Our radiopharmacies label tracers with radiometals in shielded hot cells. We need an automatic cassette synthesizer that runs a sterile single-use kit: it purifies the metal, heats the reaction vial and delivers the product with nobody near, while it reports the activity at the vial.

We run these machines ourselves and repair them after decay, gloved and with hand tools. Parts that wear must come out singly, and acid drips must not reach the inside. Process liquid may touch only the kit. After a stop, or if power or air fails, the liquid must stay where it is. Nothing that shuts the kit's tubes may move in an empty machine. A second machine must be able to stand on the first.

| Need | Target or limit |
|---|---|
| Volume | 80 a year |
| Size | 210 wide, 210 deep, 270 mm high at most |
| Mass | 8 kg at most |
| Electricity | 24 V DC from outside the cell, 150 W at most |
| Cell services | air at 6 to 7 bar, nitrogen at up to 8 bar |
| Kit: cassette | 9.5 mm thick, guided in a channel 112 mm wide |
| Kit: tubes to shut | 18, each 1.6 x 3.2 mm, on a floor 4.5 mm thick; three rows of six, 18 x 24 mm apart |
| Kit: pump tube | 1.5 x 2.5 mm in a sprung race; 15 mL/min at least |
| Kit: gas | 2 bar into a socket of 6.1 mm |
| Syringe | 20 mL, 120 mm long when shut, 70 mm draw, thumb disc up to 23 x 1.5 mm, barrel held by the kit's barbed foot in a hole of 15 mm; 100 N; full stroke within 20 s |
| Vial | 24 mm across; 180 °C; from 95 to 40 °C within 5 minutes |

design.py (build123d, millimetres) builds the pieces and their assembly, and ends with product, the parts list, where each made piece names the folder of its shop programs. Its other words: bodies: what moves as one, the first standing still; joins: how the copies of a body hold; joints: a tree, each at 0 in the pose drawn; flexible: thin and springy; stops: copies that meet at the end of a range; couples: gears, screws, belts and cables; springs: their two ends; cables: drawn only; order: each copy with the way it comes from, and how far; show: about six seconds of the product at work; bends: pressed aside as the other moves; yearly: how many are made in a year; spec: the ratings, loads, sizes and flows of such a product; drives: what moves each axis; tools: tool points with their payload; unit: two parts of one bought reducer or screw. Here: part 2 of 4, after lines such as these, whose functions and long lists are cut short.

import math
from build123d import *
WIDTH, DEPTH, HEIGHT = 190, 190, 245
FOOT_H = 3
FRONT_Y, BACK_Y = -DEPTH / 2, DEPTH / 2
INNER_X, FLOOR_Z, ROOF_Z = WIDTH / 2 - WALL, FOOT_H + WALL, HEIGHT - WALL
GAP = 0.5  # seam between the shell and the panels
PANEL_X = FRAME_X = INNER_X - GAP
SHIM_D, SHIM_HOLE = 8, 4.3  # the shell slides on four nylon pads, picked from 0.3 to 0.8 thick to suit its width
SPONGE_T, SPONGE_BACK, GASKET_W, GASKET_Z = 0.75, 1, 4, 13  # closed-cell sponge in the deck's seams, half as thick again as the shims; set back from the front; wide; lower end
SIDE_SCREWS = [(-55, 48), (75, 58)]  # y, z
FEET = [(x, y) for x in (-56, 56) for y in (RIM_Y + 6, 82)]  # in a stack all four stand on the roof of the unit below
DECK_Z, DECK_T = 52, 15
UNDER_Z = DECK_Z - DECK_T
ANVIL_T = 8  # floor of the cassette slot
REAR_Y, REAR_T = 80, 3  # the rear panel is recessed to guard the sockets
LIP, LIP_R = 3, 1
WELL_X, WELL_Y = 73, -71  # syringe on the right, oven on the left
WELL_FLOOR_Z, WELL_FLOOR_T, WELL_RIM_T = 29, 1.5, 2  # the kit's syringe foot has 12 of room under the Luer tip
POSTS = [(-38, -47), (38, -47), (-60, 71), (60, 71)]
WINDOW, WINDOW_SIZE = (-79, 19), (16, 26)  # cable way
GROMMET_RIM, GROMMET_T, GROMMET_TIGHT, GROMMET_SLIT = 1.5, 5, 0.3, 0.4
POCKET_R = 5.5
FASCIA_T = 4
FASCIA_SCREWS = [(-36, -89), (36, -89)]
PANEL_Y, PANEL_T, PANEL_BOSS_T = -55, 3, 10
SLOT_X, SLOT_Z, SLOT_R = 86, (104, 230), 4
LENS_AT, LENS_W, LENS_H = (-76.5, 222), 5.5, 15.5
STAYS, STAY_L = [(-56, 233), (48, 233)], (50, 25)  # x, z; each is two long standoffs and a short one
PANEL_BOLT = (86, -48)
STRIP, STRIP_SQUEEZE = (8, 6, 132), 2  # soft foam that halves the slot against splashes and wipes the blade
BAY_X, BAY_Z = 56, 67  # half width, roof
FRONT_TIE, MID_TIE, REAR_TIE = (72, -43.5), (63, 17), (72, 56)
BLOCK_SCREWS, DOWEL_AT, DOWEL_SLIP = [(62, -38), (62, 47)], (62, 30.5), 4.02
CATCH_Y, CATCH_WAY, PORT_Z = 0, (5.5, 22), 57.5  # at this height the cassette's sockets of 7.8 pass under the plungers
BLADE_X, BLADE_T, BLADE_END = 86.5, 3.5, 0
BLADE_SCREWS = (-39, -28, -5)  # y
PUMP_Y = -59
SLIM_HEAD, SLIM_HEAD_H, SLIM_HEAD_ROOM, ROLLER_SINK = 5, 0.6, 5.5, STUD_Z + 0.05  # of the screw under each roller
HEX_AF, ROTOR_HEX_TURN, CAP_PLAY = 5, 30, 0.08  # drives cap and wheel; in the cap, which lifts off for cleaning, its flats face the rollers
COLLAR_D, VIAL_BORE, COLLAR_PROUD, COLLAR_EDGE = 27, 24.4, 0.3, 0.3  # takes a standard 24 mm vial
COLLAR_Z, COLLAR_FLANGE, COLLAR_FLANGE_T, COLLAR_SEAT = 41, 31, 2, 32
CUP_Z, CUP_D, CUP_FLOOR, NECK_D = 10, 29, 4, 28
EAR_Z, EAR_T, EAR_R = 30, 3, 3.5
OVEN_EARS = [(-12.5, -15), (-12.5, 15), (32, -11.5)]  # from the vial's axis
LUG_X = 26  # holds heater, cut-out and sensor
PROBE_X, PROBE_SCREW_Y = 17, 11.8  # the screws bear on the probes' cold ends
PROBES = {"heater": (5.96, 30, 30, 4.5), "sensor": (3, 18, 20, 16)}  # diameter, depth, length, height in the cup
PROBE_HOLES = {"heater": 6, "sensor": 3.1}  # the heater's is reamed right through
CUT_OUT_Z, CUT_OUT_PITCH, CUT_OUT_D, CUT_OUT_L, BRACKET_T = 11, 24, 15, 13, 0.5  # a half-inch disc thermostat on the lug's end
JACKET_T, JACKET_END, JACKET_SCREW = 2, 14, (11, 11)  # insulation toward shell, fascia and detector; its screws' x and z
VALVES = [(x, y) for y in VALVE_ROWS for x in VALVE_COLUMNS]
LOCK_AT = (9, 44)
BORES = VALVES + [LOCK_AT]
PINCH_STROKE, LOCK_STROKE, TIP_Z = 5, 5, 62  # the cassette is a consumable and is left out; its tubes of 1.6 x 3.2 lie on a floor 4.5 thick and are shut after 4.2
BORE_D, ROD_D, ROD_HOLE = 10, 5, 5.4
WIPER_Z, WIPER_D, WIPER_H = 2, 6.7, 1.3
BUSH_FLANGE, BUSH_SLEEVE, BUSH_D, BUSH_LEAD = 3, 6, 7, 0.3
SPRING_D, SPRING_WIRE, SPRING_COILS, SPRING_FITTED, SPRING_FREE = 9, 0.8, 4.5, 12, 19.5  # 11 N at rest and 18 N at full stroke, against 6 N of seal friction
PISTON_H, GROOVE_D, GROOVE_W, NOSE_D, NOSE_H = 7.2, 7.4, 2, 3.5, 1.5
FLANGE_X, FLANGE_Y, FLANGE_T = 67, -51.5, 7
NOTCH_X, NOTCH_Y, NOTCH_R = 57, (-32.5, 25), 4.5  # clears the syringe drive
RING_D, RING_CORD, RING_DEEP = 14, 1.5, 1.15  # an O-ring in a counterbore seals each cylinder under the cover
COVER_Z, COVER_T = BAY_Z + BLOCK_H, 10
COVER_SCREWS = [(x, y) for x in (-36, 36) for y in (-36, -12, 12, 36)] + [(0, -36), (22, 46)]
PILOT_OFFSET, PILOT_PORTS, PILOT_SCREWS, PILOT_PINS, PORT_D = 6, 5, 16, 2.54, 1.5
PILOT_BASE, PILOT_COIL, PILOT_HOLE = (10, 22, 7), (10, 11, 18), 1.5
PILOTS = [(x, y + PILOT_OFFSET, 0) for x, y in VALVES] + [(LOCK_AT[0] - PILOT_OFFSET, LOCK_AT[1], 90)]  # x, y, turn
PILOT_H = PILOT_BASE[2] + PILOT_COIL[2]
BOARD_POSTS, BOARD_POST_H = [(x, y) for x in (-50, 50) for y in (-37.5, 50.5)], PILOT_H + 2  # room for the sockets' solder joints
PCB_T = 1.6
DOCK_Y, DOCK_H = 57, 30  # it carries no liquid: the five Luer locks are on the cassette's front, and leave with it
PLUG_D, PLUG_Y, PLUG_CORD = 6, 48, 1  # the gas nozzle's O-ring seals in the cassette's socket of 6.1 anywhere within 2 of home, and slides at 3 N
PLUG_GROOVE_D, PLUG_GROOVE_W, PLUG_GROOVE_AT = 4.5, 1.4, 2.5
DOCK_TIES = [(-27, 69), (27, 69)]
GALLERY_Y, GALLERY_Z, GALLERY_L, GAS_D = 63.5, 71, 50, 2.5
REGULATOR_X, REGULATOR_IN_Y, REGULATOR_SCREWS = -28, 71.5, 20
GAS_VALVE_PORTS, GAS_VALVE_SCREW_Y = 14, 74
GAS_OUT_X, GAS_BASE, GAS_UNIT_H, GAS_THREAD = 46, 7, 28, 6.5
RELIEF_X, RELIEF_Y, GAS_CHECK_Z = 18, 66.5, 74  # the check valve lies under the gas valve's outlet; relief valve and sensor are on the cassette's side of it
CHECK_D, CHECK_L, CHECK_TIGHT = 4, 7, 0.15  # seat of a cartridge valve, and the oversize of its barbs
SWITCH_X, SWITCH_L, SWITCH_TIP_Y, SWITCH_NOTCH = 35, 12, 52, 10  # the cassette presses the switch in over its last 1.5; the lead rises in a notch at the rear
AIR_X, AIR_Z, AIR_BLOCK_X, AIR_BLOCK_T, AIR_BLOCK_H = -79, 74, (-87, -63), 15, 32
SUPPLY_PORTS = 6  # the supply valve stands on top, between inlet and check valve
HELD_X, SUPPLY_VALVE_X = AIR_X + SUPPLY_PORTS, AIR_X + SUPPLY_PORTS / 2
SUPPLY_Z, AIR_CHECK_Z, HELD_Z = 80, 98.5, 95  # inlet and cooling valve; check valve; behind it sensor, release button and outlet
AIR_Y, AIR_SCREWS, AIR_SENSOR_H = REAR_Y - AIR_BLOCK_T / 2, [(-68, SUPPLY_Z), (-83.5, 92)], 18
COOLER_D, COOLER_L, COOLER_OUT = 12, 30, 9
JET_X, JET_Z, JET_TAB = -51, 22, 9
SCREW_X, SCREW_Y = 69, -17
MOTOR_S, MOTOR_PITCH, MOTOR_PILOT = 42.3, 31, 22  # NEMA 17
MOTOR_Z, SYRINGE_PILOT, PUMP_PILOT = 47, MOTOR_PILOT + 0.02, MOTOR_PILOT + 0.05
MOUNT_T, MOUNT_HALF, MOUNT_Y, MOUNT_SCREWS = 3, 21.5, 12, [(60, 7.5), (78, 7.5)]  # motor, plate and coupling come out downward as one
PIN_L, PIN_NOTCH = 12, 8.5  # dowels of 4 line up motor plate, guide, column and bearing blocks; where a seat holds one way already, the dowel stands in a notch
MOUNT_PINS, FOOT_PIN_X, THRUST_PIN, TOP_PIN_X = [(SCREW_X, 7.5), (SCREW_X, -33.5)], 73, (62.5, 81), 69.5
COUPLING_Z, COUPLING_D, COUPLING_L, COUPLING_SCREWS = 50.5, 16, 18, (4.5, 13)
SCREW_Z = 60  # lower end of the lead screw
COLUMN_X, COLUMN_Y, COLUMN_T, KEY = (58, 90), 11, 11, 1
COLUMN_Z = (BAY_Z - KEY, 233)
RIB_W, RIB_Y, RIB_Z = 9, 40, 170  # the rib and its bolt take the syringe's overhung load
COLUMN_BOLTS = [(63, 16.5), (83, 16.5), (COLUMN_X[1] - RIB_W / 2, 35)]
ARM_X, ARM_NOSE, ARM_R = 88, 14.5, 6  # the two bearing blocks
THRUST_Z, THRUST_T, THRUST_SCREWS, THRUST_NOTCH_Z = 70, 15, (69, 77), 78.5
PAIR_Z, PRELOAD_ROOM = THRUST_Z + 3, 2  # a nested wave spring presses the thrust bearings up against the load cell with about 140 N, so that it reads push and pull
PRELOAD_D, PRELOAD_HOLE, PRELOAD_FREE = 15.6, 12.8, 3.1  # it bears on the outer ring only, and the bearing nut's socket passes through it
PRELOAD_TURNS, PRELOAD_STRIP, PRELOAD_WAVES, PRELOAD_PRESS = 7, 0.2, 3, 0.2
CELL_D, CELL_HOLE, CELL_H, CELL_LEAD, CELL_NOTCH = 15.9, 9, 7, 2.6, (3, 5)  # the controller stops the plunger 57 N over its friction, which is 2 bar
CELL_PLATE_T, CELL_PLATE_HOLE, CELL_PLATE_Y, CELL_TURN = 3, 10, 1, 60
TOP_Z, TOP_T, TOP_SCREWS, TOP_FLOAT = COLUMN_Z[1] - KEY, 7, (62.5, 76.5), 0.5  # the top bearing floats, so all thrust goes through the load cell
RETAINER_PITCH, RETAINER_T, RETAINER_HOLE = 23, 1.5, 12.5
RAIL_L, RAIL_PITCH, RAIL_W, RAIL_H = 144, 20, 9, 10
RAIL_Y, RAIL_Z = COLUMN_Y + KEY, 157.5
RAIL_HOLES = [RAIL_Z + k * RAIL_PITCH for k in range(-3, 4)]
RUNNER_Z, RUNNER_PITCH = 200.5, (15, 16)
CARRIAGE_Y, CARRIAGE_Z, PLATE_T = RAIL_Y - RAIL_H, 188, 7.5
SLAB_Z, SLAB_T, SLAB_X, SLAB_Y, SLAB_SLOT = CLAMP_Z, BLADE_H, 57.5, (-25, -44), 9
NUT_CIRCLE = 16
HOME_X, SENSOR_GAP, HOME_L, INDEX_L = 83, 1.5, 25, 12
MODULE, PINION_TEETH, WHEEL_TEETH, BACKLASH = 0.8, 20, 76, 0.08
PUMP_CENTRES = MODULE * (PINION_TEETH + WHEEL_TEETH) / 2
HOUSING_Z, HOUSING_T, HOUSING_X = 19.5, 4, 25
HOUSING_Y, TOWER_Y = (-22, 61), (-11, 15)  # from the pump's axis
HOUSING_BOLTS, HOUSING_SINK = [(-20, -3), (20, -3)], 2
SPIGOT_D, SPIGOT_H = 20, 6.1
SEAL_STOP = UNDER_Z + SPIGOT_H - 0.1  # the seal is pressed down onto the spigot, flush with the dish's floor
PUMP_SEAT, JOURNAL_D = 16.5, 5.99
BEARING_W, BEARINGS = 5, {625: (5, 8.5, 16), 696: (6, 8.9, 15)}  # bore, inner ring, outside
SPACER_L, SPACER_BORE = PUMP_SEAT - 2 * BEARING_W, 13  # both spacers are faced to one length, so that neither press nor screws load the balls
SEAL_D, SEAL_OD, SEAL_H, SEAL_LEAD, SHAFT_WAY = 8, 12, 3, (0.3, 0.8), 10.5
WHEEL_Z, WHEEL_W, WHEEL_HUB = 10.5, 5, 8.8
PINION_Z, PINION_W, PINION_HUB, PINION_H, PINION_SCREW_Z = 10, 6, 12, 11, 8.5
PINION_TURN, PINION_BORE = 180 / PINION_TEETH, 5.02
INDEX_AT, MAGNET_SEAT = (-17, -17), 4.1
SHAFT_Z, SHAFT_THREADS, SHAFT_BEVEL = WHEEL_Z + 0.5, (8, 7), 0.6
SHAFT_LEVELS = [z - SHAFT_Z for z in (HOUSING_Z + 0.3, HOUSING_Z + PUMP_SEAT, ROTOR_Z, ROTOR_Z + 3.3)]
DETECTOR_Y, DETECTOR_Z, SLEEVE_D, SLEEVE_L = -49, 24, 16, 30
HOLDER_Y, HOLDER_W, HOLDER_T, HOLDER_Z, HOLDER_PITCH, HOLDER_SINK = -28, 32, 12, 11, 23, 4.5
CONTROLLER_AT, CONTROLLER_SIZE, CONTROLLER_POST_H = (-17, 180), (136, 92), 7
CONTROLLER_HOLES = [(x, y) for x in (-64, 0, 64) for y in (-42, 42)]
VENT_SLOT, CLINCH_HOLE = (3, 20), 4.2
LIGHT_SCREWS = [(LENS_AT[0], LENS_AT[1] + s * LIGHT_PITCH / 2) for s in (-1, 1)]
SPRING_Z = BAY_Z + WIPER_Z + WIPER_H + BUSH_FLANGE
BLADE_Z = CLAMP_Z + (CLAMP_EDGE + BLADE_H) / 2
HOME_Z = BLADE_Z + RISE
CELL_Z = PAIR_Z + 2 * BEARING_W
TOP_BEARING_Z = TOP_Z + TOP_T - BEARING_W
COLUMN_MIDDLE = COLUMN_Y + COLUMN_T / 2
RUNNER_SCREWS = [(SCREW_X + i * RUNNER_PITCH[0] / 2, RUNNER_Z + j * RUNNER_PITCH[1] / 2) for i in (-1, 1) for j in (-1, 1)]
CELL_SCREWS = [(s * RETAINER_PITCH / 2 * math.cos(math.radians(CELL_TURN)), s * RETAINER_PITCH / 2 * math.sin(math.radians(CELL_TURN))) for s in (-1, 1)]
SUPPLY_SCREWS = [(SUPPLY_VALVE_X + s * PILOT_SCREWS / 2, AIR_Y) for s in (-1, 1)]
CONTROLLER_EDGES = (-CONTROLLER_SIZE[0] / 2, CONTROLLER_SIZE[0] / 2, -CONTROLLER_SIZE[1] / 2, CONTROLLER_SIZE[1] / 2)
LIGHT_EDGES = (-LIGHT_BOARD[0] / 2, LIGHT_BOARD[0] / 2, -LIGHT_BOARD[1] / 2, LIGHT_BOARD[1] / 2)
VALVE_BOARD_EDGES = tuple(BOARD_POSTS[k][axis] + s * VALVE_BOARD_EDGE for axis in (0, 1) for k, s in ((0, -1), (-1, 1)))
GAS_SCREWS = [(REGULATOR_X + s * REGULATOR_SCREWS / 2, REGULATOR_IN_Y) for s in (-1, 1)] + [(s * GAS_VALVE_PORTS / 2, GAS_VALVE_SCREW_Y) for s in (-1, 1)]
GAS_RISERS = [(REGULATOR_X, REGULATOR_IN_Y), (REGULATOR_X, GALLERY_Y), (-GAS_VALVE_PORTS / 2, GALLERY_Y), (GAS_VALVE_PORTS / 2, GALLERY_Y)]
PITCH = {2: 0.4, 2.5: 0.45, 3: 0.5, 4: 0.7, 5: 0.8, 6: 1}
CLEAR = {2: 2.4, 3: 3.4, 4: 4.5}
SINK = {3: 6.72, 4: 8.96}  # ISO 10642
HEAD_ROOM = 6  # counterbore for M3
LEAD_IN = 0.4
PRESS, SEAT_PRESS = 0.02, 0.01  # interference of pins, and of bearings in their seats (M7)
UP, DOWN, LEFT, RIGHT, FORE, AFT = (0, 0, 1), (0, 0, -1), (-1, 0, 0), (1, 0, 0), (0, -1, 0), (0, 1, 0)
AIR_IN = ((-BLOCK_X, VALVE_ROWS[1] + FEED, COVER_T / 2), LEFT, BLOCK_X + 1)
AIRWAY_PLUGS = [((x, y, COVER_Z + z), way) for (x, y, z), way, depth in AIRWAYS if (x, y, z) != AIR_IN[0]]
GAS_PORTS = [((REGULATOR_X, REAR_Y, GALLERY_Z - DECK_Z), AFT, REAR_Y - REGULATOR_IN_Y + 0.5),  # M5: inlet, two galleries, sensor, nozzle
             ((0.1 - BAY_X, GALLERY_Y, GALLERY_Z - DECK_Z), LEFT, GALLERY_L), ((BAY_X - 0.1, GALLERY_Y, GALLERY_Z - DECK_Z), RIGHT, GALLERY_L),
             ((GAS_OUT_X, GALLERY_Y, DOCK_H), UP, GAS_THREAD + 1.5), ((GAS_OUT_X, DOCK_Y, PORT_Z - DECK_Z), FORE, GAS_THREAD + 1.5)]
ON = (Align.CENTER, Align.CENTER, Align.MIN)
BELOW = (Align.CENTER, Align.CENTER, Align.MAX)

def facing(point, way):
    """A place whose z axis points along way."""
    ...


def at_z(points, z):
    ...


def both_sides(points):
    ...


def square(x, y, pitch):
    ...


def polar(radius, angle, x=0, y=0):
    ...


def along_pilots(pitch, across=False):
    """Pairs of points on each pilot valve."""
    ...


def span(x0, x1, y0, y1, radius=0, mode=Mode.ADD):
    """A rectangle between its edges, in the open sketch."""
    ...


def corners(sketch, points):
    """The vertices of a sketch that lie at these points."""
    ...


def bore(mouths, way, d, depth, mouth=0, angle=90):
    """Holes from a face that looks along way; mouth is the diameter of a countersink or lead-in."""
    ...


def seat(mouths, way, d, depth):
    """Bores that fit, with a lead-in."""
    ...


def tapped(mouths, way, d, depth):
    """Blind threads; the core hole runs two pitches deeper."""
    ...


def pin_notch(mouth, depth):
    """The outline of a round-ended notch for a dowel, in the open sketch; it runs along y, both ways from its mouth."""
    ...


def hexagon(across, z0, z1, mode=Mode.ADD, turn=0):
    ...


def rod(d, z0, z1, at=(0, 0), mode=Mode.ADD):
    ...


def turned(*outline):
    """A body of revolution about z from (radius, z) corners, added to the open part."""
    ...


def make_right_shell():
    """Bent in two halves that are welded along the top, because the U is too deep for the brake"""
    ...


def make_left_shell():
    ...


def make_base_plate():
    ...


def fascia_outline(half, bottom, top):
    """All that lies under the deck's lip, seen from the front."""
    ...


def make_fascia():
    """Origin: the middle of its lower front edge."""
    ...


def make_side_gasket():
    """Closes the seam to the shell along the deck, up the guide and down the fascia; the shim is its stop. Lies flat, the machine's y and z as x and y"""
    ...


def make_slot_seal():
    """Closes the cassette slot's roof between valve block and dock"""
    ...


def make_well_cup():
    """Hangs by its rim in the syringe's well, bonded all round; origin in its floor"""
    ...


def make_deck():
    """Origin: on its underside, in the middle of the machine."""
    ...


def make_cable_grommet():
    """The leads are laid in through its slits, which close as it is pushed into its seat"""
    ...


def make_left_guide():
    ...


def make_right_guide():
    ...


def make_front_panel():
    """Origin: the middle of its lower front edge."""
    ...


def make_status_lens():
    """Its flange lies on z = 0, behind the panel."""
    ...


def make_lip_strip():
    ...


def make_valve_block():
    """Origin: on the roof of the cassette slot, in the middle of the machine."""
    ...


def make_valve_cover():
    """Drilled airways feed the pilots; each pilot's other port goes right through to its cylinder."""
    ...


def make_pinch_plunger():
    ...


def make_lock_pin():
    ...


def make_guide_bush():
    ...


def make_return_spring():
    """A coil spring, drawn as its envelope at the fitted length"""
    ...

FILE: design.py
def make_dock():
    """Ends the cassette slot. Gas runs from the rear through regulator, valve and check valve, past relief valve and sensor, to the nozzle"""
    half, gallery, port = BAY_X - 0.1, GALLERY_Z - DECK_Z, PORT_Z - DECK_Z
    vent = [(RELIEF_X, REAR_Y, gallery)]
    with BuildPart() as dock:
        with BuildSketch():
            span(-half, half, DOCK_Y, REAR_Y)
            with Locations((SWITCH_X, REAR_Y)):
                RectangleRounded(SWITCH_NOTCH, 2 * SWITCH_NOTCH, NOTCH_R, mode=Mode.SUBTRACT)
        extrude(amount=DOCK_H)
        bore([(SWITCH_X, DOCK_Y, port)], FORE, 5, REAR_Y - DOCK_Y)
        tapped(at_z(DOCK_TIES, 0), DOWN, 4, 11.2)
        tapped(at_z(GAS_SCREWS, DOCK_H), UP, 3, 6)
        for mouth, way, depth in GAS_PORTS:
            bore([mouth], way, 5, GAS_THREAD)
            bore([mouth], way, 5 - PITCH[5], depth)
        bore(at_z(GAS_RISERS, DOCK_H), UP, GAS_D, DOCK_H - gallery + 0.5)
        bore(at_z(GAS_RISERS[-1:], DOCK_H), UP, CHECK_D, DECK_Z + DOCK_H - GAS_CHECK_Z)
        bore([(GAS_OUT_X, GALLERY_Y, DOCK_H)], UP, GAS_D, DOCK_H - port + 0.5)
        tapped(vent, AFT, 5, 5.5)
        bore(vent, AFT, CHECK_D, REAR_Y - RELIEF_Y)
        bore(vent, AFT, GAS_D, REAR_Y - GALLERY_Y)
    return dock.part


def make_air_block():
    """Origin: under its riser. The supply valve shuts the air off at a stop; the check valve behind it keeps the tubes pinched until the button is pressed"""
    rear, held = AIR_BLOCK_T / 2, HELD_X - AIR_X
    outlet, side = [(held, 0, AIR_BLOCK_H)], [(AIR_BLOCK_X[1] - AIR_X, 0, HELD_Z - AIR_Z)]
    with BuildPart() as block:
        with BuildSketch():
            span(AIR_BLOCK_X[0] - AIR_X, AIR_BLOCK_X[1] - AIR_X, -rear, rear)
        extrude(amount=AIR_BLOCK_H)
        bore([(0, rear, SUPPLY_Z - AIR_Z), (held, rear, HELD_Z - AIR_Z)], AFT, 5, AIR_BLOCK_T)
        tapped([(x - AIR_X, rear, z - AIR_Z) for x, z in AIR_SCREWS], AFT, 3, 7)
        bore([(0, 0, AIR_BLOCK_H)], UP, GAS_D, AIR_Z + AIR_BLOCK_H - SUPPLY_Z)
        bore(outlet, UP, CHECK_D, AIR_Z + AIR_BLOCK_H - AIR_CHECK_Z)
        bore(outlet, UP, GAS_D, AIR_Z + AIR_BLOCK_H - HELD_Z)
        tapped([(x - AIR_X, 0, AIR_BLOCK_H) for x, y in SUPPLY_SCREWS], UP, 2, 4)
        tapped(side, RIGHT, 5, 5.5)
        bore(side, RIGHT, GAS_D, AIR_BLOCK_X[1] - HELD_X)
    return block.part


# ---- Syringe drive
def make_motor_plate():
    """Centres the motor by its pilot, and sits on two dowels of the guide. Origin: on the motor's face."""
    rear, front = [(x - SCREW_X, y - SCREW_Y) for x, y in MOUNT_PINS]
    with BuildPart() as plate:
        with BuildSketch():
            span(-MOUNT_HALF, MOUNT_HALF, -MOUNT_HALF, MOUNT_Y - SCREW_Y, POCKET_R + GAP)
        extrude(amount=MOUNT_T)
        with BuildSketch():
            pin_notch((front[0], -MOUNT_HALF), MOUNT_HALF + front[1] + 2.5)
        extrude(amount=MOUNT_T, mode=Mode.SUBTRACT)
        bore([(0, 0, MOUNT_T)], UP, SYRINGE_PILOT, MOUNT_T)
        seat([(*rear, MOUNT_T)], UP, DOWEL_SLIP, MOUNT_T)
        bore(at_z(square(0, 0, MOTOR_PITCH), MOUNT_T), UP, CLEAR[3], MOUNT_T, SINK[3])
        bore([(x - SCREW_X, y - SCREW_Y, MOUNT_T) for x, y in MOUNT_SCREWS], UP, CLEAR[3], MOUNT_T)
    return plate.part


def make_column():
    """Origin: at its foot, on its face, behind the lead screw."""
    foot, high = COLUMN_Z[0], COLUMN_Z[1] - COLUMN_Z[0]
    with BuildPart() as column:
        with BuildSketch():
            span(COLUMN_X[0] - SCREW_X, COLUMN_X[1] - SCREW_X, 0, COLUMN_T)
        extrude(amount=high)
        with BuildSketch():
            span(COLUMN_X[1] - RIB_W - SCREW_X, COLUMN_X[1] - SCREW_X, COLUMN_T, RIB_Y - COLUMN_Y)
        extrude(amount=RIB_Z - foot)
        with BuildSketch(Plane.XZ):  # seats of the thrust block and the rail
            span(-WIDTH, WIDTH, THRUST_Z - foot - 0.04, THRUST_Z + THRUST_T - foot + 0.04)
            span(-RAIL_W / 2 - 0.04, RAIL_W / 2 + 0.04, THRUST_Z - foot, high)
        extrude(amount=-KEY, mode=Mode.SUBTRACT)
        with BuildSketch(Plane.XZ):
            pin_notch((FOOT_PIN_X - SCREW_X, 0), PIN_NOTCH)
            pin_notch((TOP_PIN_X - SCREW_X, high), PIN_NOTCH)
        extrude(amount=-COLUMN_T, mode=Mode.SUBTRACT)
        seat([(THRUST_PIN[0] - SCREW_X, KEY, THRUST_PIN[1] - foot)], FORE, 4 - PRESS, COLUMN_T)
        bore([(0, 0, z - foot) for z in RAIL_HOLES], FORE, 3, COLUMN_T)
        bore([(x - SCREW_X, 0, THRUST_Z + THRUST_T / 2 - foot) for x in THRUST_SCREWS], FORE, CLEAR[4], COLUMN_T)
        bore([(HOME_X - SCREW_X, 0, HOME_Z - foot)], FORE, 5, COLUMN_T)
        tapped([(x - SCREW_X, y - COLUMN_Y, 0) for x, y in COLUMN_BOLTS], DOWN, 4, 9.2)
        tapped([(x - SCREW_X, COLUMN_T / 2, high) for x in TOP_SCREWS], UP, 3, 7)
    return column.part


def bearing_arm(rear, thick, hole=RETAINER_HOLE):
    with BuildSketch() as plan:
        span(COLUMN_X[0] - SCREW_X, ARM_X - SCREW_X, -ARM_NOSE, rear - SCREW_Y)
        fillet(plan.vertices().group_by(Axis.Y)[0], ARM_R)
    extrude(plan.sketch, amount=thick)
    bore([(0, 0, 0)], DOWN, hole, thick)


def make_thrust_block():
    """One seat takes wave spring, bearings and load cell from above; the rear is lower, under the rail."""
    top, rear = CELL_Z + CELL_H - THRUST_Z, RAIL_Y - SCREW_Y
    with BuildPart() as block:
        bearing_arm(RAIL_Y, top)
        with BuildSketch(Plane.XY.offset(THRUST_T)):
            span(-WIDTH, WIDTH, CELL_PLATE_Y - SCREW_Y, DEPTH)
        extrude(amount=top, mode=Mode.SUBTRACT)
        seat([(0, 0, top)], UP, BEARINGS[625][2], CELL_Z + CELL_H - PAIR_Z + PRELOAD_ROOM)
        with BuildSketch(Plane.XY.offset(top)):  # way for the load cell's lead
            span(-CELL_NOTCH[0] / 2, CELL_NOTCH[0] / 2, -DEPTH, 0)
        extrude(amount=-CELL_NOTCH[1], mode=Mode.SUBTRACT)
        with BuildSketch(Plane.XY.offset(THRUST_NOTCH_Z - THRUST_Z)):
            pin_notch((THRUST_PIN[0] - SCREW_X, rear), PIN_NOTCH)
        extrude(amount=top, mode=Mode.SUBTRACT)
        tapped(at_z(CELL_SCREWS, top), UP, 3, 8)
        tapped([(x - SCREW_X, rear, THRUST_T / 2) for x in THRUST_SCREWS], AFT, 4, 7.5)
    return block.part


def make_cell_plate():
    """Takes the syringe's thrust from the load cell."""
    with BuildPart() as plate:
        bearing_arm(CELL_PLATE_Y, CELL_PLATE_T, CELL_PLATE_HOLE)
        bore(at_z(CELL_SCREWS, CELL_PLATE_T), UP, CLEAR[3], CELL_PLATE_T, SINK[3])
    return plate.part


def make_top_block():
    middle = COLUMN_MIDDLE - SCREW_Y
    with BuildPart() as block:
        bearing_arm(COLUMN_Y + COLUMN_T, TOP_T)
        with BuildSketch():  # shoulder against the column's face
            span(-WIDTH, WIDTH, COLUMN_Y - SCREW_Y, DEPTH)
        extrude(amount=KEY, mode=Mode.SUBTRACT)
        seat([(0, 0, TOP_T)], UP, BEARINGS[625][2], BEARING_W + TOP_FLOAT)
        seat([(TOP_PIN_X - SCREW_X, middle, TOP_T)], UP, 4 - PRESS, TOP_T)
        bore([(x - SCREW_X, middle, TOP_T) for x in TOP_SCREWS], UP, CLEAR[3], TOP_T, SINK[3])
    return block.part


def make_bearing_retainer():
    with BuildPart() as retainer:
        with BuildSketch():
            SlotCenterToCenter(RETAINER_PITCH, 8)
            Circle(10)
            Circle(RETAINER_HOLE / 2, mode=Mode.SUBTRACT)
            with GridLocations(RETAINER_PITCH, 0, 2, 1):
                Circle(CLEAR[3] / 2, mode=Mode.SUBTRACT)
        extrude(amount=RETAINER_T)
    return retainer.part


def make_carriage():
    """Origin: on the lead screw's axis, level with its lower edge."""
    left, right, back = SLAB_X - SCREW_X, BLADE_X - SCREW_X, CARRIAGE_Y - SCREW_Y
    slab, blade = SLAB_Z - CARRIAGE_Z, BLADE_Z - CARRIAGE_Z
    with BuildPart() as carriage:
        with BuildSketch(Plane.XY.offset(slab)):
            span(left, 0, SLAB_Y[0] - SCREW_Y, back)
            span(0, right, SLAB_Y[1] - SCREW_Y, back)
            with Locations((0, -20)):
                SlotCenterToCenter(40, SLAB_SLOT, rotation=90, mode=Mode.SUBTRACT)
        extrude(amount=SLAB_T)
        with BuildSketch():
            span(left, right, back - PLATE_T, back)
        extrude(amount=slab)
        bore([(x - SCREW_X, back, z - CARRIAGE_Z) for x, z in RUNNER_SCREWS], AFT, CLEAR[3], PLATE_T)
        bore(both_sides([(NUT_CIRCLE / 2, 0, slab + SLAB_T)]), UP, CLEAR[3], SLAB_T)
        bore([(HOME_X - SCREW_X, back, blade)], AFT, MAGNET_SEAT, 2)
        tapped([(right, y - SCREW_Y, blade) for y in BLADE_SCREWS], RIGHT, 3, 7.5)
    return carriage.part


# ---- Pump drive
def make_pump_housing():
    """Origin: on the pump's axis, in its underside. Bearings are seated from this side, the motor from above."""
    top = UNDER_Z - HOUSING_Z
    with BuildPart() as housing:
        with BuildSketch():
            span(-HOUSING_X, HOUSING_X, *HOUSING_Y, 4)
        extrude(amount=HOUSING_T)
        with BuildSketch():
            span(-HOUSING_X, HOUSING_X, *TOWER_Y, 4)
        extrude(amount=top)
        rod(SPIGOT_D - 0.04, top, SEAL_STOP - HOUSING_Z)
        chamfer(housing.edges().group_by(Axis.Z)[-1], LEAD_IN)
        seat([(0, 0, 0)], DOWN, BEARINGS[696][2] - SEAT_PRESS, PUMP_SEAT)
        bore([(0, 0, 0)], DOWN, SHAFT_WAY, top + SPIGOT_H)
        seat([(0, PUMP_CENTRES, HOUSING_T)], UP, PUMP_PILOT, HOUSING_T)
        bore(at_z(square(0, PUMP_CENTRES, MOTOR_PITCH), 0), DOWN, CLEAR[3], HOUSING_T)
        bore(at_z(HOUSING_BOLTS, 0), DOWN, CLEAR[3], top)
        bore(at_z(HOUSING_BOLTS, 0), DOWN, HEAD_ROOM, HOUSING_SINK)
        tapped(both_sides([(RETAINER_PITCH / 2, 0, 0)]), DOWN, 3, 6)
        bore([(*INDEX_AT, 0)], DOWN, 5, HOUSING_T)
    return housing.part


def make_pump_shaft():
    """From below: the wheel's hexagon, the journal, the seal's land, the cap's hexagon."""
    (journal, land, hub, top), r = SHAFT_LEVELS, JOURNAL_D / 2
    with BuildPart() as shaft:
        turned((0, journal), (r, journal), (r, land), (SEAL_D / 2 - SEAL_LEAD[0], land), (SEAL_D / 2, land + SEAL_LEAD[1]),
               (SEAL_D / 2, hub - SHAFT_BEVEL), (SEAL_D / 2 - SHAFT_BEVEL, hub), (0, hub))
        hexagon(HEX_AF - 0.04, 0, journal)
        hexagon(HEX_AF - CAP_PLAY, hub, top, turn=ROTOR_HEX_TURN)
        tapped([(0, 0, 0)], DOWN, 3, SHAFT_THREADS[0])
        tapped([(0, 0, top)], UP, 3, SHAFT_THREADS[1])
    return shaft.part


def make_bearing_spacer():
    """Between the inner rings; its belly centres it in the outer spacer until the shaft is in."""
    hole, end, belly = (BEARINGS[696][0] + 0.1) / 2, 4, SPACER_BORE / 2 - 0.3
    with BuildPart() as spacer:
        turned((hole, 0), (end, 0), (end, 1), (belly, 1), (belly, SPACER_L - 1), (end, SPACER_L - 1), (end, SPACER_L), (hole, SPACER_L))
    return spacer.part


def make_outer_spacer():
    return sleeve(BEARINGS[696][2] - 0.1, SPACER_BORE, SPACER_L)


def gear_outline(teeth):
    """Involute teeth at 20 degrees, the first on the x axis."""
    pitch = MODULE * teeth / 2
    base, root, tip = pitch * math.cos(math.radians(20)), pitch - 1.25 * MODULE, pitch + MODULE
    involute = lambda r: math.degrees(math.tan(math.acos(base / r)) - math.acos(base / r))
    half = lambda r: math.degrees((math.pi * MODULE / 2 - BACKLASH) / 2 / pitch) + involute(pitch) - involute(max(r, base))
    radii = [root + (tip - root) * k / 5 for k in range(6)]
    step = 360 / teeth
    with BuildSketch() as outline:
        with BuildLine():
            for a in (k * step for k in range(teeth)):
                Spline(*[polar(r, a - half(r)) for r in radii])
                ThreePointArc(polar(tip, a - half(tip)), polar(tip, a), polar(tip, a + half(tip)))
                Spline(*[polar(r, a + half(r)) for r in reversed(radii)])
                ThreePointArc(polar(root, a + half(root)), polar(root, a + step / 2), polar(root, a + step - half(root)))
        make_face()
    return outline.sketch


def make_pump_wheel():
    with BuildPart() as wheel:
        extrude(gear_outline(WHEEL_TEETH), amount=WHEEL_W)
        rod(WHEEL_HUB, WHEEL_W, HOUSING_Z - WHEEL_Z)
        hexagon(HEX_AF, 0, HOUSING_Z - WHEEL_Z, Mode.SUBTRACT)
        bore([(*INDEX_AT, WHEEL_W)], UP, MAGNET_SEAT, 2)
    return wheel.part


def make_pump_pinion():
    with BuildPart() as pinion:
        extrude(gear_outline(PINION_TEETH), amount=PINION_W)
        rod(PINION_HUB, PINION_W, PINION_H)
        seat([(0, 0, PINION_H)], UP, PINION_BORE, PINION_H)
        bore([(PINION_HUB / 2, 0, PINION_SCREW_Z)], RIGHT, 3, PINION_HUB / 2)
    return pinion.part


# ---- Oven and detector
def make_oven_cup():
    """Origin: on the vial's axis, in its underside."""
    ears, r = EAR_Z - CUP_Z, CUP_D / 2
    with BuildPart() as cup:
        with BuildSketch() as plan:
            Circle(r)
            span(0, LUG_X, -r, r)
            fillet(plan.vertices().group_by(Axis.X)[-1], 1)
        extrude(amount=ears)
        with BuildSketch(Plane.XY.offset(ears)):
            Polygon(OVEN_EARS[1], OVEN_EARS[0], OVEN_EARS[2], (LUG_X - 2, r - 2), align=None)
            offset(amount=EAR_R)
        extrude(amount=EAR_T)
        rod(NECK_D, ears, COLLAR_Z - CUP_Z)
        bore([(0, 0, COLLAR_Z - CUP_Z)], UP, VIAL_BORE, COLLAR_Z - CUP_Z - CUP_FLOOR)
        bore(at_z(OVEN_EARS, ears), DOWN, CLEAR[3], EAR_T)
        for name, (d, depth, length, z) in PROBES.items():
            bore([(PROBE_X, r, z)], AFT, PROBE_HOLES[name], depth)
            bore([(LUG_X, PROBE_SCREW_Y, z)], RIGHT, 3, LUG_X - PROBE_X)
        tapped([(LUG_X, s * CUT_OUT_PITCH / 2, CUT_OUT_Z) for s in (-1, 1)], RIGHT, 3, 6.5)
        for side in (-1, 1):
            tapped([(JACKET_SCREW[0], side * r, JACKET_SCREW[1])], (0, side, 0), 3, 5)
    return cup.part


def make_detector_clamp():
    """A tab at its side aims the cooling jet at the oven's lug."""
    high, axis = DECK_Z - ANVIL_T - HOLDER_Z, DETECTOR_Z - HOLDER_Z
    bolts, (x, z) = both_sides([(HOLDER_PITCH / 2, 0, 0)]), (JET_X + WELL_X, JET_Z - HOLDER_Z)
    with BuildPart() as clamp:
        with BuildSketch(Plane.XZ) as face:
            span(-HOLDER_W / 2, HOLDER_W / 2, 0, high)
            span(0, x + JET_TAB / 2, z - JET_TAB / 2, z + JET_TAB / 2)
            fillet(corners(face, [(HOLDER_W / 2, z + s * JET_TAB / 2) for s in (-1, 1)]), 2.7)
        extrude(amount=HOLDER_T / 2, both=True)
        bore([(x, -HOLDER_T / 2, z)], FORE, 5, HOLDER_T)
        seat([(0, -HOLDER_T / 2, axis)], FORE, SLEEVE_D + 0.1, HOLDER_T)
        bore(bolts, DOWN, CLEAR[3], high)
        bore(bolts, DOWN, HEAD_ROOM, HOLDER_SINK)
        bore([(0, 0, 0)], DOWN, 3, axis)
    return clamp.part


# ---- Boards
def bare_board(x0, x1, y0, y1, screws, pins=()):
    with BuildPart() as board:
        with BuildSketch():
            span(x0, x1, y0, y1, 2)
            with Locations(*screws):
                Circle(3.2 / 2, mode=Mode.SUBTRACT)
            for pin in pins:
                with Locations(pin):
                    Circle(PILOT_HOLE / 2, mode=Mode.SUBTRACT)
        extrude(amount=PCB_T)
    return board.part


def make_controller_board():
    return bare_board(*CONTROLLER_EDGES, CONTROLLER_HOLES)


def make_valve_board():
    return bare_board(*VALVE_BOARD_EDGES, BOARD_POSTS, along_pilots(2 * PILOT_PINS, across=True) + [(x, y) for x, y, turn in PILOTS])


def make_light_board():
    return bare_board(*LIGHT_EDGES, [(0, z - LENS_AT[1]) for x, z in LIGHT_SCREWS])


# ---- Bought parts
def sleeve(outer, inner, length):
    with BuildPart() as tube:
        rod(outer, 0, length)
        rod(inner, 0, length, mode=Mode.SUBTRACT)
    return tube.part


def disc(d, z0, z1):
    with BuildPart() as plain:
        rod(d, z0, z1)
    return plain.part


def cap_screw(d, length):
    """ISO 4762"""
    head, key = {2: (3.8, 1.5), 3: (5.5, 2.5), 4: (7, 3)}[d]
    with BuildPart() as screw:
        turned((0, -length), (0.4 * d, -length), (d / 2, 0.1 * d - length), (d / 2, 0), (head / 2, 0), (head / 2, 0.9 * d), (head / 2 - 0.1 * d, d), (0, d))
        hexagon(key, 0.45 * d, d, Mode.SUBTRACT)
    return screw.part


def button_screw(d, length):
    """ISO 7380"""
    head, high, key = {3: (5.7, 1.65, 2), 4: (7.6, 2.2, 2.5)}[d]
    with BuildPart() as screw:
        with BuildSketch(Plane.XZ):
            with BuildLine():
                Polyline((0.2 * head, high), (0, high), (0, -length), (0.4 * d, -length), (d / 2, 0.1 * d - length), (d / 2, 0), (head / 2, 0), (head / 2, 0.15 * high))
                RadiusArc((head / 2, 0.15 * high), (0.2 * head, high), -0.6 * head)
            make_face()
        revolve(axis=Axis.Z)
        hexagon(key, 0.4 * high, high, Mode.SUBTRACT)
    return screw.part


def sunk_screw(d, length):
    """ISO 10642"""
    with BuildPart() as screw:
        turned((0, -length), (0.4 * d, -length), (d / 2, 0.1 * d - length), (d / 2, (d - SINK[d]) / 2), (SINK[d] / 2, 0), (0, 0))
        hexagon({3: 2, 4: 2.5}[d], -0.44 * d, 0, Mode.SUBTRACT)
    return screw.part


def make_roller_screw():
    """M2.5 x 2.5 with a slim head; its hexalobular socket is drawn as a hexagon"""
    with BuildPart() as screw:
        turned((0, -2.5), (1, -2.5), (1.25, -2.25), (1.25, 0), (SLIM_HEAD / 2, 0), (SLIM_HEAD / 2, SLIM_HEAD_H), (0, SLIM_HEAD_H))
        hexagon(1.3, -0.6, SLIM_HEAD_H, Mode.SUBTRACT)
    return screw.part


def set_screw(d, length):
    """ISO 4026"""
    with BuildPart() as screw:
        turned((0, -length), (0.38 * d, -length), (d / 2, 0.12 * d - length), (d / 2, 0), (0, 0))
        hexagon(d / 2, -1.5, 0, Mode.SUBTRACT)
    return screw.part


def nut(across, d, high):
    with BuildPart() as ring:
        hexagon(across, 0, high)
        rod(d, 0, high, mode=Mode.SUBTRACT)
    return ring.part


def dowel(d, length):
    """ISO 2338"""
    with BuildPart() as pin:
        rod(d, 0, length)
        chamfer(pin.edges().filter_by(GeomType.CIRCLE), 0.1 * d)
    return pin.part


def o_ring(inside, cord):
    with BuildPart() as ring:
        Torus((inside + cord) / 2, cord / 2)
    return ring.part


def rubber_foot(d, high):
    with BuildPart() as foot:
        Cone(0.42 * d, d / 2, high, align=BELOW)
    return foot.part


def standoff(across, d, length, stud):
    """Hexagon from z = 0, stud below, tapped above."""
    with BuildPart() as post:
        hexagon(across, 0, length)
        rod(d, -stud, 0)
        bore([(0, 0, length)], UP, d, stud + 2)
    return post.part

def make_clinch_standoff():
    with BuildPart() as post:
        rod(CLINCH_HOLE, 0, REAR_T + CONTROLLER_POST_H)
        rod(3, 0, REAR_T + CONTROLLER_POST_H, mode=Mode.SUBTRACT)
    return post.part


def inner_ring(size):
    return sleeve(BEARINGS[size][1], BEARINGS[size][0], BEARING_W)


def outer_ring(size):
    return sleeve(BEARINGS[size][2], BEARINGS[size][1] + 0.6, BEARING_W)


def make_pump_seal():
    """Two lips, and a flat top that can be wiped."""
    r, lip = SEAL_OD / 2, SEAL_D / 2 - 0.1
    with BuildPart() as seal:
        turned((lip + 0.5, 0), (r, 0), (r, SEAL_H), (lip + 0.3, SEAL_H), (lip, SEAL_H - 0.5), (lip + 0.7, SEAL_H / 2), (lip, 0.5))
    return seal.part


def make_fascia_seal():
    """A length of tape, laid along the fascia's top edge; origin as the fascia's."""
    top = DECK_Z - LIP - FLOOR_Z - GAP
    with BuildPart() as tape:
        with BuildSketch(Plane.XZ.offset(-SPONGE_BACK)):
            add(fascia_outline(PANEL_X, 0, top + SPONGE_T))
            add(fascia_outline(WIDTH, -1, top), mode=Mode.SUBTRACT)
        extrude(amount=SPONGE_BACK - FASCIA_T)
    return tape.part


def make_load_cell():
    """A ring whose lower rim bears on the outer bearing ring only; the lead leaves at -y."""
    with BuildPart() as cell:
        turned((RETAINER_HOLE / 2, 0), (CELL_D / 2, 0), (CELL_D / 2, CELL_H), (CELL_HOLE / 2, CELL_H), (CELL_HOLE / 2, 0.5), (RETAINER_HOLE / 2, 0.5))
        with Locations(facing((0, 1 - CELL_D / 2, CELL_H / 2), FORE)):
            Cylinder(CELL_LEAD / 2, 5, align=ON)
    return cell.part


def make_preload_ring():
    """A nested wave spring, its lower crests on z = 0; the turns are drawn as one, a little into the ring that they press"""
    nest = PRELOAD_TURNS * PRELOAD_STRIP
    wave = (PRELOAD_ROOM + PRELOAD_PRESS - nest) / 2
    rims = [Edge.make_spline([(*polar(d / 2, a), wave * (1 + math.cos(math.radians(PRELOAD_WAVES * a)))) for a in range(0, 360, 10)], periodic=True)
            for d in (PRELOAD_HOLE, PRELOAD_D)]
    with BuildPart() as spring:
        extrude(Face.make_surface_from_curves(*rims), amount=nest, dir=UP)
    return spring.part


def stepper(length, encoder=0):
    """NEMA 17; its face lies on z = 0 and the leads leave at +y."""
    with BuildPart() as motor:
        Box(MOTOR_S, MOTOR_S, length, align=BELOW)
        chamfer(motor.edges().filter_by(Axis.Z), 4.5)
        rod(MOTOR_PILOT, 0, 2)
        if encoder:
            rod(30, -length - encoder, -length)
        with Locations((0, MOTOR_S / 2, 5 - length)):
            Box(10, 4, 5)
        bore([(0, 0, 2)], UP, 5.2, length)
        bore(at_z(square(0, 0, MOTOR_PITCH), 0), UP, 3, 4.5)
    return motor.part


def stepper_shaft(length, out):
    """With its flat toward +x."""
    with BuildPart() as shaft:
        rod(5, 2.2 - length, out)
        chamfer(shaft.edges().group_by(Axis.Z)[-1], 0.3)
        with Locations((2, 0, 3)):
            Box(1, 5, out, align=(Align.MIN, Align.CENTER, Align.MIN), mode=Mode.SUBTRACT)
    return shaft.part


def make_coupling():
    with BuildPart() as coupling:
        rod(COUPLING_D, 0, COUPLING_L)
        rod(5, 0, COUPLING_L / 2, mode=Mode.SUBTRACT)
        rod(4, 0, COUPLING_L, mode=Mode.SUBTRACT)
        bore([(COUPLING_D / 2, 0, z) for z in COUPLING_SCREWS], RIGHT, 3, COUPLING_D / 2)
    return coupling.part


def make_lead_screw():
    """Tr8 x 1 with turned ends."""
    nut_end, shoulder = COUPLING_Z + COUPLING_L + 0.5 - SCREW_Z, CELL_Z - SCREW_Z
    journal, top = TOP_BEARING_Z - SCREW_Z, TOP_Z + TOP_T - SCREW_Z
    with BuildPart() as screw:
        turned((0, 0), (1.7, 0), (2, 0.3), (2, nut_end), (2.5, nut_end), (2.5, shoulder), (4, shoulder), (4, journal), (2.5, journal), (2.5, top - 0.4), (2.1, top), (0, top))
        with Locations((1.5, 0, 0)):
            Box(1, 4, 7, align=(Align.MIN, Align.CENTER, Align.MIN), mode=Mode.SUBTRACT)
    return screw.part


def make_lead_nut():
    with BuildPart() as flanged:
        turned((4, 0), (4, -15), (5.1, -15), (5.1, -3.5), (11, -3.5), (11, 0))
        Box(22, 10.5, 30, mode=Mode.INTERSECT)
        bore(both_sides([(NUT_CIRCLE / 2, 0, 0)]), UP, 3, 3.5)
    return flanged.part


def rail_section(length, play, mode):
    w, waist, h = RAIL_W / 2 + play, 3.7 + play, 6.5
    side = [(w, -play), (w, 0.45 * h), (waist, 0.58 * h), (waist, 0.68 * h), (w, 0.8 * h), (w, h + play)]
    with BuildSketch(Plane.XZ) as section:
        Polygon(*side, *[(-x, z) for x, z in reversed(side)], align=None)
    extrude(section.sketch, amount=length / 2, both=True, mode=mode)


def make_rail():
    with BuildPart() as rail:
        rail_section(RAIL_L, 0, Mode.ADD)
        holes = [(0, z - RAIL_Z, 6.5) for z in RAIL_HOLES]
        bore(holes, UP, 3.5, 6.5)
        bore(holes, UP, 6, 3.5)
    return rail.part


def make_rail_block():
    with BuildPart() as block:
        with Locations((0, 0, 2)):
            Box(20, 29.9, RAIL_H - 2, align=ON)
            Box(19.4, 39.9, RAIL_H - 2.4, align=ON)
        rail_section(RAIL_L, 0.1, Mode.SUBTRACT)
        bore([(x - SCREW_X, z - RUNNER_Z, RAIL_H) for x, z in RUNNER_SCREWS], UP, 3, 3)
    return block.part


def hall_switch(length):
    """Threaded barrel; it senses at z = 0."""
    with BuildPart() as switch:
        rod(5, 0, length)
        chamfer(switch.edges().group_by(Axis.Z)[0], 0.4)
    return switch.part


def manifold_valve(ports, pins=()):
    """A solenoid valve 10 wide that seals on a face; ports: from one to the other."""
    with BuildPart() as valve:
        Box(*PILOT_BASE, align=ON)
        with Locations((0, 0, PILOT_BASE[2])):
            Box(*PILOT_COIL, align=ON)
        for x in pins:
            rod(0.7, PILOT_H, PILOT_H + 5, (x, 0))
        for side in (-1, 1):
            bore([(0, side * PILOT_SCREWS / 2, 0)], DOWN, 2.3, PILOT_BASE[2])
            bore([(0, side * ports / 2, 0)], DOWN, PORT_D, 3)
    return valve.part


def make_pilot_valve():
    return manifold_valve(PILOT_PORTS, (-PILOT_PINS, 0, PILOT_PINS))


def make_supply_valve():
    return manifold_valve(SUPPLY_PORTS)


def make_cassette_switch():
    """Its sprung plunger points along +z, and is drawn as part of the body"""
    with BuildPart() as switch:
        rod(5, -SWITCH_L, 0)
        hexagon(7, 0, 2)
        rod(2.5, 2, DOCK_Y - SWITCH_TIP_Y)
        chamfer(switch.edges().group_by(Axis.Z)[-1], 0.5)
    return switch.part


def make_pilot_socket():
    """Its three open shells are soldered into the board; the pilot's pins enter them from below."""
    with BuildPart() as socket:
        Box(3 * PILOT_PINS, PILOT_PINS, 2, align=ON)
        for k in (-1, 0, 1):
            rod(PILOT_HOLE - 0.1, -PCB_T, 0, (k * PILOT_PINS, 0))
            rod(0.7, -PCB_T, 2, (k * PILOT_PINS, 0), Mode.SUBTRACT)
    return socket.part


def make_air_elbow():
    """The tube goes in from +x."""
    with BuildPart() as elbow:
        rod(6, -4, 0)
        hexagon(8, 0, 4)
        rod(10.5, 4, 17.25)
        with Locations(facing((0, 0, 12), RIGHT)):
            Cylinder(5.2, 16.3, align=ON)
            Cylinder(4, 18.5, align=ON)
        bore([(18.5, 0, 12)], RIGHT, 4, 15)
        bore([(18.5, 0, 12)], RIGHT, 2.5, 19)
        rod(2.5, -4, 12.5, mode=Mode.SUBTRACT)
    return elbow.part


def push_in_fitting():
    with BuildPart() as fitting:
        hexagon(8, 0, 4)
        turned((0, -4), (2.5, -4), (2.5, 0), (3.9, 0), (3.9, 12.5), (3.2, 12.5), (3.2, 14.5), (0, 14.5))
        rod(4, 2, 14.5, mode=Mode.SUBTRACT)
        rod(GAS_D, -4, 2, mode=Mode.SUBTRACT)
    return fitting.part


def plug_end(tip):
    """The corners of a port's plug, from its tip on the z axis."""
    r, groove = PLUG_D / 2, [tip + PLUG_GROOVE_AT + s * PLUG_GROOVE_W / 2 for s in (-1, 1)]
    return [(0, tip), (r - 0.5, tip), (r, tip + 1), (r, groove[0]), (PLUG_GROOVE_D / 2, groove[0]), (PLUG_GROOVE_D / 2, groove[1]), (r, groove[1]), (r, tip + 6)]


def make_gas_nozzle():
    with BuildPart() as nozzle:
        hexagon(8, -3, 0)
        turned(*plug_end(PLUG_Y - DOCK_Y), (2.5, -3), (2.5, 3.5), (0, 3.5))
        rod(2, PLUG_Y - DOCK_Y, 3.5, mode=Mode.SUBTRACT)
    return nozzle.part


def make_check_valve():
    """Drawn open, without its poppet"""
    return sleeve(CHECK_D + CHECK_TIGHT, 2, CHECK_L)


def make_relief_valve():
    """Drawn shut, with a web for its poppet"""
    with BuildPart() as valve:
        add(make_check_valve())
        rod(2, 1, 2)
    return valve.part


def make_release_button():
    """A shut valve on an M5 stud, which vents through its side."""
    with BuildPart() as valve:
        hexagon(8, 0, 4)
        turned((0, -4), (2.5, -4), (2.5, 0), (3.9, 0), (3.9, 10), (1.5, 10), (1.5, 12.5), (3.9, 12.5), (3.9, 14.5), (0, 14.5))
        rod(GAS_D, -4, 2, mode=Mode.SUBTRACT)
        bore([(4, 0, 6.5)], RIGHT, 2, 8)
    return valve.part


def make_cooling_valve():
    """The tube goes into its swivelling outlet from -y."""
    with BuildPart() as valve:
        rod(5, -4, 0)
        hexagon(10, 0, 4)
        rod(COOLER_D, 4, COOLER_L)
        with Locations(facing((0, 0, COOLER_OUT), FORE)):
            Cylinder(4, 11.5, align=ON)
        bore([(0, -11.5, COOLER_OUT)], FORE, 4, 9)
        rod(GAS_D, -4, 4, mode=Mode.SUBTRACT)
    return valve.part


def make_jet_nozzle():
    with BuildPart() as nozzle:
        hexagon(7, 0, 3)
        turned((0, -4), (2.5, -4), (2.5, 0), (2, 0), (2, 12), (1, 14), (0, 14))
        rod(GAS_D, -4, 11, mode=Mode.SUBTRACT)
        rod(1, 11, 14, mode=Mode.SUBTRACT)
    return nozzle.part


def make_thermal_cut_out():
    """Its cap, which is insulated from the contacts, lies on z = 0; the bracket runs along x."""
    with BuildPart() as thermostat:
        with BuildSketch():
            SlotCenterToCenter(CUT_OUT_PITCH, 6.5)
        extrude(amount=BRACKET_T)
        rod(16.2, 0, 4.5)
        rod(CUT_OUT_D, 4.5, CUT_OUT_L)
        bore(both_sides([(CUT_OUT_PITCH / 2, 0, 0)]), DOWN, CLEAR[3], BRACKET_T)
    return thermostat.part


def make_oven_jacket():
    """A length of tape, laid round the cup."""
    r = CUP_D / 2
    with BuildPart() as jacket:
        with BuildSketch():
            Circle(r + JACKET_T)
            span(0, JACKET_END, -r - JACKET_T, r + JACKET_T)
            Circle(r, mode=Mode.SUBTRACT)
            span(0, LUG_X, -r, r, mode=Mode.SUBTRACT)
        extrude(amount=EAR_Z - CUP_Z)
        bore([(JACKET_SCREW[0], r + JACKET_T, JACKET_SCREW[1])], AFT, CLEAR[3], CUP_D + 2 * JACKET_T)
    return jacket.part


def gas_unit(size, middle, screws, ports):
    """The base of a unit that seals on the dock's top, with the way from one port to the other."""
    with Locations((*middle, 0)):
        Box(*size, align=ON)
    bore(at_z(screws, 0), DOWN, CLEAR[3], size[2])
    bore(at_z(ports, 0), DOWN, GAS_D, 4)
    with BuildSketch(Plane.XY.offset(3)) as way:
        SlotCenterPoint([(a + b) / 2 for a, b in zip(*ports)], ports[1], GAS_D + 0.5)
    extrude(way.sketch, amount=2, mode=Mode.SUBTRACT)


def make_gas_regulator():
    middle = (REGULATOR_IN_Y - GALLERY_Y) / 2
    with BuildPart() as regulator:
        gas_unit((27, 18, GAS_BASE), (0, middle), both_sides([(REGULATOR_SCREWS / 2, REGULATOR_IN_Y - GALLERY_Y)]), [(0, 0), (0, 2 * middle)])
        rod(14, GAS_BASE, 26, (0, middle))
    return regulator.part


def make_gas_valve():
    with BuildPart() as valve:
        gas_unit((22, 20, GAS_BASE), (0, 4), both_sides([(GAS_VALVE_PORTS / 2, GAS_VALVE_SCREW_Y - GALLERY_Y)]), both_sides([(GAS_VALVE_PORTS / 2, 0)]))
        rod(13, GAS_BASE, GAS_UNIT_H, (0, 1))
    return valve.part


def pressure_sensor(high):
    with BuildPart() as sensor:
        hexagon(10, 0, 5)
        rod(5, -4, 0)
        rod(11, 5, high)
        rod(2, -4, 2, mode=Mode.SUBTRACT)
    return sensor.part


def ball_plunger(d, length, ball, proud):
    with BuildPart() as catch:
        rod(d, -length, 0)
        with Locations((0, 0, proud - ball / 2)):
            Sphere(ball / 2)
        with Locations((0, 0, -length)):
            Box(0.8, d, 0.9, align=ON, mode=Mode.SUBTRACT)
    return catch.part


def make_detector_shield():
    with BuildPart() as shield:
        turned((2.5, 0), (SLEEVE_D / 2 - 0.4, 0), (SLEEVE_D / 2, 0.4), (SLEEVE_D / 2, SLEEVE_L), (5, SLEEVE_L), (5, 4), (2.5, 4))
    return shield.part


def m12_socket(pins):
    """IEC 61076-2, front mount in a hole of 16.2."""
    with BuildPart() as socket:
        turned((0, -15), (8, -15), (8, 0), (10, 0), (10, 4), (6, 4), (6, -5), (4.2, -5), (4.2, 3), (0, 3))
        for x, y in (polar(2.8, 45 + 360 * k / pins) for k in range(pins)):
            rod(1, -4, 3, (x, y), Mode.SUBTRACT)
        rod(8, -19, -15)
    return socket.part


def each(part, points, way=UP):
    """Copies of a part whose z axis points along way."""
    return [facing(p, way) * part for p in points]


# ---- Places
PILOT_Z = COVER_Z + COVER_T
VALVE_BOARD_Z = PILOT_Z + BOARD_POST_H
SEAL_Z = SPRING_Z + SPRING_FITTED + PISTON_H / 2
DOCK_TOP, OUTSIDE_Y = DECK_Z + DOCK_H, REAR_Y + REAR_T
BOSS_Y, CONTROLLER_Y = PANEL_Y + PANEL_BOSS_T, REAR_Y - CONTROLLER_POST_H
PUMP_MOTOR = (0, PUMP_Y + PUMP_CENTRES, HOUSING_Z + HOUSING_T)
PUMP_BEARINGS = [(0, PUMP_Y, HOUSING_Z + PUMP_SEAT - BEARING_W), (0, PUMP_Y, HOUSING_Z)]
SCREW_BEARINGS = [(SCREW_X, SCREW_Y, z) for z in (PAIR_Z + BEARING_W, PAIR_Z, TOP_BEARING_Z)]
CELL_TOP, CELL_LEAD_Z = CELL_Z + CELL_H + CELL_PLATE_T, CELL_Z + CELL_H / 2
OVEN_BOLTS = [(x - WELL_X, y + WELL_Y) for x, y in OVEN_EARS]
PROBE_TIPS = {name: (PROBE_X - WELL_X, WELL_Y + CUP_D / 2 - depth, CUP_Z + z) for name, (d, depth, length, z) in PROBES.items()}
CUT_OUT_AT = (LUG_X - WELL_X, WELL_Y, CUP_Z + CUT_OUT_Z)
INDEX, INDEX_Z = (INDEX_AT[0], PUMP_Y + INDEX_AT[1]), WHEEL_Z + WHEEL_W + SENSOR_GAP
ELBOW_AT, AIR_FRONT, AIR_TOP = (*AIR_IN[0][:2], COVER_Z + COVER_T / 2), REAR_Y - AIR_BLOCK_T, AIR_Z + AIR_BLOCK_H
UPRIGHT = (90, 0, 0)  # a flat piece stands with its top toward the front

if __name__ == "__main__":
    assembly = Compound(children=[
        Location((0, 0, UNDER_Z)) * make_deck(),  # Deck-1
        Location((0, 0, FOOT_H)) * make_right_shell(),  # Right shell-1
        Location((0, 0, FOOT_H)) * make_left_shell(),  # Left shell-1
        *[facing((s * WIDTH / 2, y, z), (s, 0, 0)) * sunk_screw(4, 12) for s in (-1, 1) for y, z in SIDE_SCREWS],  # Side screw
        *[facing((s * FRAME_X, y, z), (s, 0, 0)) * sleeve(SHIM_D, SHIM_HOLE, GAP) for s in (-1, 1) for y, z in SIDE_SCREWS],  # Shell shim
        Location((0, 0, FOOT_H)) * make_base_plate(),  # Base plate-1
        *each(sunk_screw(4, 12), at_z(POSTS + FASCIA_SCREWS, FOOT_H), DOWN),  # Base screw
        *each(rubber_foot(10, FOOT_H), at_z(FEET, FOOT_H)),  # Foot
        *each(standoff(7, 4, UNDER_Z - FLOOR_Z, 8), at_z(POSTS, UNDER_Z), DOWN),  # Post
        Location((0, FRONT_Y, FLOOR_Z)) * make_fascia(),  # Fascia-1
        Location((0, FRONT_Y, FLOOR_Z)) * make_fascia_seal(),  # Fascia seal-1
        *[Plane.YZ.offset(x).location * make_side_gasket() for x in (-FRAME_X - SPONGE_T, FRAME_X)],  # Side gasket
        Location((WELL_X, WELL_Y, WELL_FLOOR_Z)) * make_well_cup(),  # Well cup-1
        Location((0, 0, DECK_Z)) * make_left_guide(),  # Left guide-1
        Location((0, 0, DECK_Z)) * make_right_guide(),  # Right guide-1
        Location((*WINDOW, BAY_Z - GROMMET_T)) * make_cable_grommet(),  # Cable grommet-1
        *each(dowel(4, 28), at_z(both_sides([DOWEL_AT]), DECK_Z - ANVIL_T)),  # Dowel
        *each(cap_screw(4, 25), at_z(both_sides([FRONT_TIE]) + DOCK_TIES, UNDER_Z), DOWN),  # Long tie screw
        *each(cap_screw(4, 16), at_z(both_sides([REAR_TIE]) + [(-MID_TIE[0], MID_TIE[1])], DECK_Z - ANVIL_T), DOWN),  # Tie screw
        *[facing((s * BAY_X, CATCH_Y, PORT_Z), (-s, 0, 0)) * ball_plunger(5, 12, 3, 0.9) for s in (-1, 1)],  # Cassette catch
        Location((0, PANEL_Y, BAY_Z)) * make_front_panel(),  # Front panel-1
        *each(cap_screw(3, 35), at_z(both_sides([PANEL_BOLT]), UNDER_Z), DOWN),  # Panel bolt
        Location((LENS_AT[0], PANEL_Y + PANEL_T, LENS_AT[1]), UPRIGHT) * make_status_lens(),  # Status lens-1
        Location((LENS_AT[0], BOSS_Y + PCB_T, LENS_AT[1]), UPRIGHT) * make_light_board(),  # Light board-1
        *each(button_screw(3, 6), [(x, BOSS_Y + PCB_T, z) for x, z in LIGHT_SCREWS], AFT),  # Light board screw
        Location((BLADE_X + STRIP_SQUEEZE - STRIP[0] / 2, PANEL_Y + PANEL_T + STRIP[1], sum(SLOT_Z) / 2), UPRIGHT) * make_lip_strip(),  # Lip strip-1
        *each(standoff(5.5, 3, STAY_L[0], 6), [(x, BOSS_Y + k * STAY_L[0], z) for k in (0, 1) for x, z in STAYS], AFT),  # Stay
        *each(standoff(5.5, 3, STAY_L[1], 6), [(x, REAR_Y - STAY_L[1], z) for x, z in STAYS], AFT),  # Stay end

        Location((0, 0, BAY_Z)) * make_valve_block(),  # Valve block-1
        *each(cap_screw(4, 16), at_z(both_sides(BLOCK_SCREWS), BAY_Z + FLANGE_T)),  # Block screw
        *each(o_ring(ROD_D, 1), at_z(BORES, BAY_Z + WIPER_Z + WIPER_H / 2)),  # Rod wiper
        *each(make_guide_bush(), at_z(BORES, SPRING_Z - BUSH_FLANGE)),  # Guide bush
        *each(make_return_spring(), at_z(BORES, SPRING_Z)),  # Return spring
        *each(make_pinch_plunger(), at_z(VALVES, TIP_Z)),  # Pinch plunger
        Location((*LOCK_AT, TIP_Z)) * make_lock_pin(),  # Lock pin-1
        *each(o_ring(7, 1.5), at_z(BORES, SEAL_Z)),  # Piston seal
        *each(o_ring(RING_D - 2 * RING_CORD, RING_CORD), at_z(BORES, COVER_Z - RING_DEEP / 2)),  # Cylinder seal
        Location((0, 0, COVER_Z)) * make_valve_cover(),  # Valve cover-1
        *[facing(Vector(mouth) - Vector(way) * 0.2, way) * set_screw(6, 6) for mouth, way in AIRWAY_PLUGS],  # Airway plug
        *each(cap_screw(4, 20), at_z(COVER_SCREWS, PILOT_Z)),  # Cover screw
        *[Location((x, y, PILOT_Z), turn) * make_pilot_valve() for x, y, turn in PILOTS],  # Pilot valve
        *each(cap_screw(2, 10), at_z(along_pilots(PILOT_SCREWS), PILOT_Z + PILOT_BASE[2])),  # Pilot screw
        Plane(ELBOW_AT, AFT, LEFT).location * make_air_elbow(),  # Air elbow-1
        *each(standoff(5.5, 3, BOARD_POST_H, 6), at_z(BOARD_POSTS, PILOT_Z)),  # Board post
        Location((0, 0, VALVE_BOARD_Z)) * make_valve_board(),  # Valve board-1
        *[Location((x, y, VALVE_BOARD_Z + PCB_T), turn) * make_pilot_socket() for x, y, turn in PILOTS],  # Pilot socket
        *each(button_screw(3, 6), at_z(BOARD_POSTS, VALVE_BOARD_Z + PCB_T)),  # Valve board screw

        Location((0, 0, DECK_Z)) * make_dock(),  # Dock-1
        Location((0, DOCK_Y, BAY_Z + FLANGE_T / 2), UPRIGHT) * make_slot_seal(),  # Slot seal-1
        facing((SWITCH_X, DOCK_Y, PORT_Z), FORE) * make_cassette_switch(),  # Cassette switch-1
        facing((REGULATOR_X, REAR_Y, GALLERY_Z), AFT) * push_in_fitting(),  # Gas inlet-1
        facing((GAS_OUT_X, DOCK_Y, PORT_Z), AFT) * make_gas_nozzle(),  # Gas nozzle-1
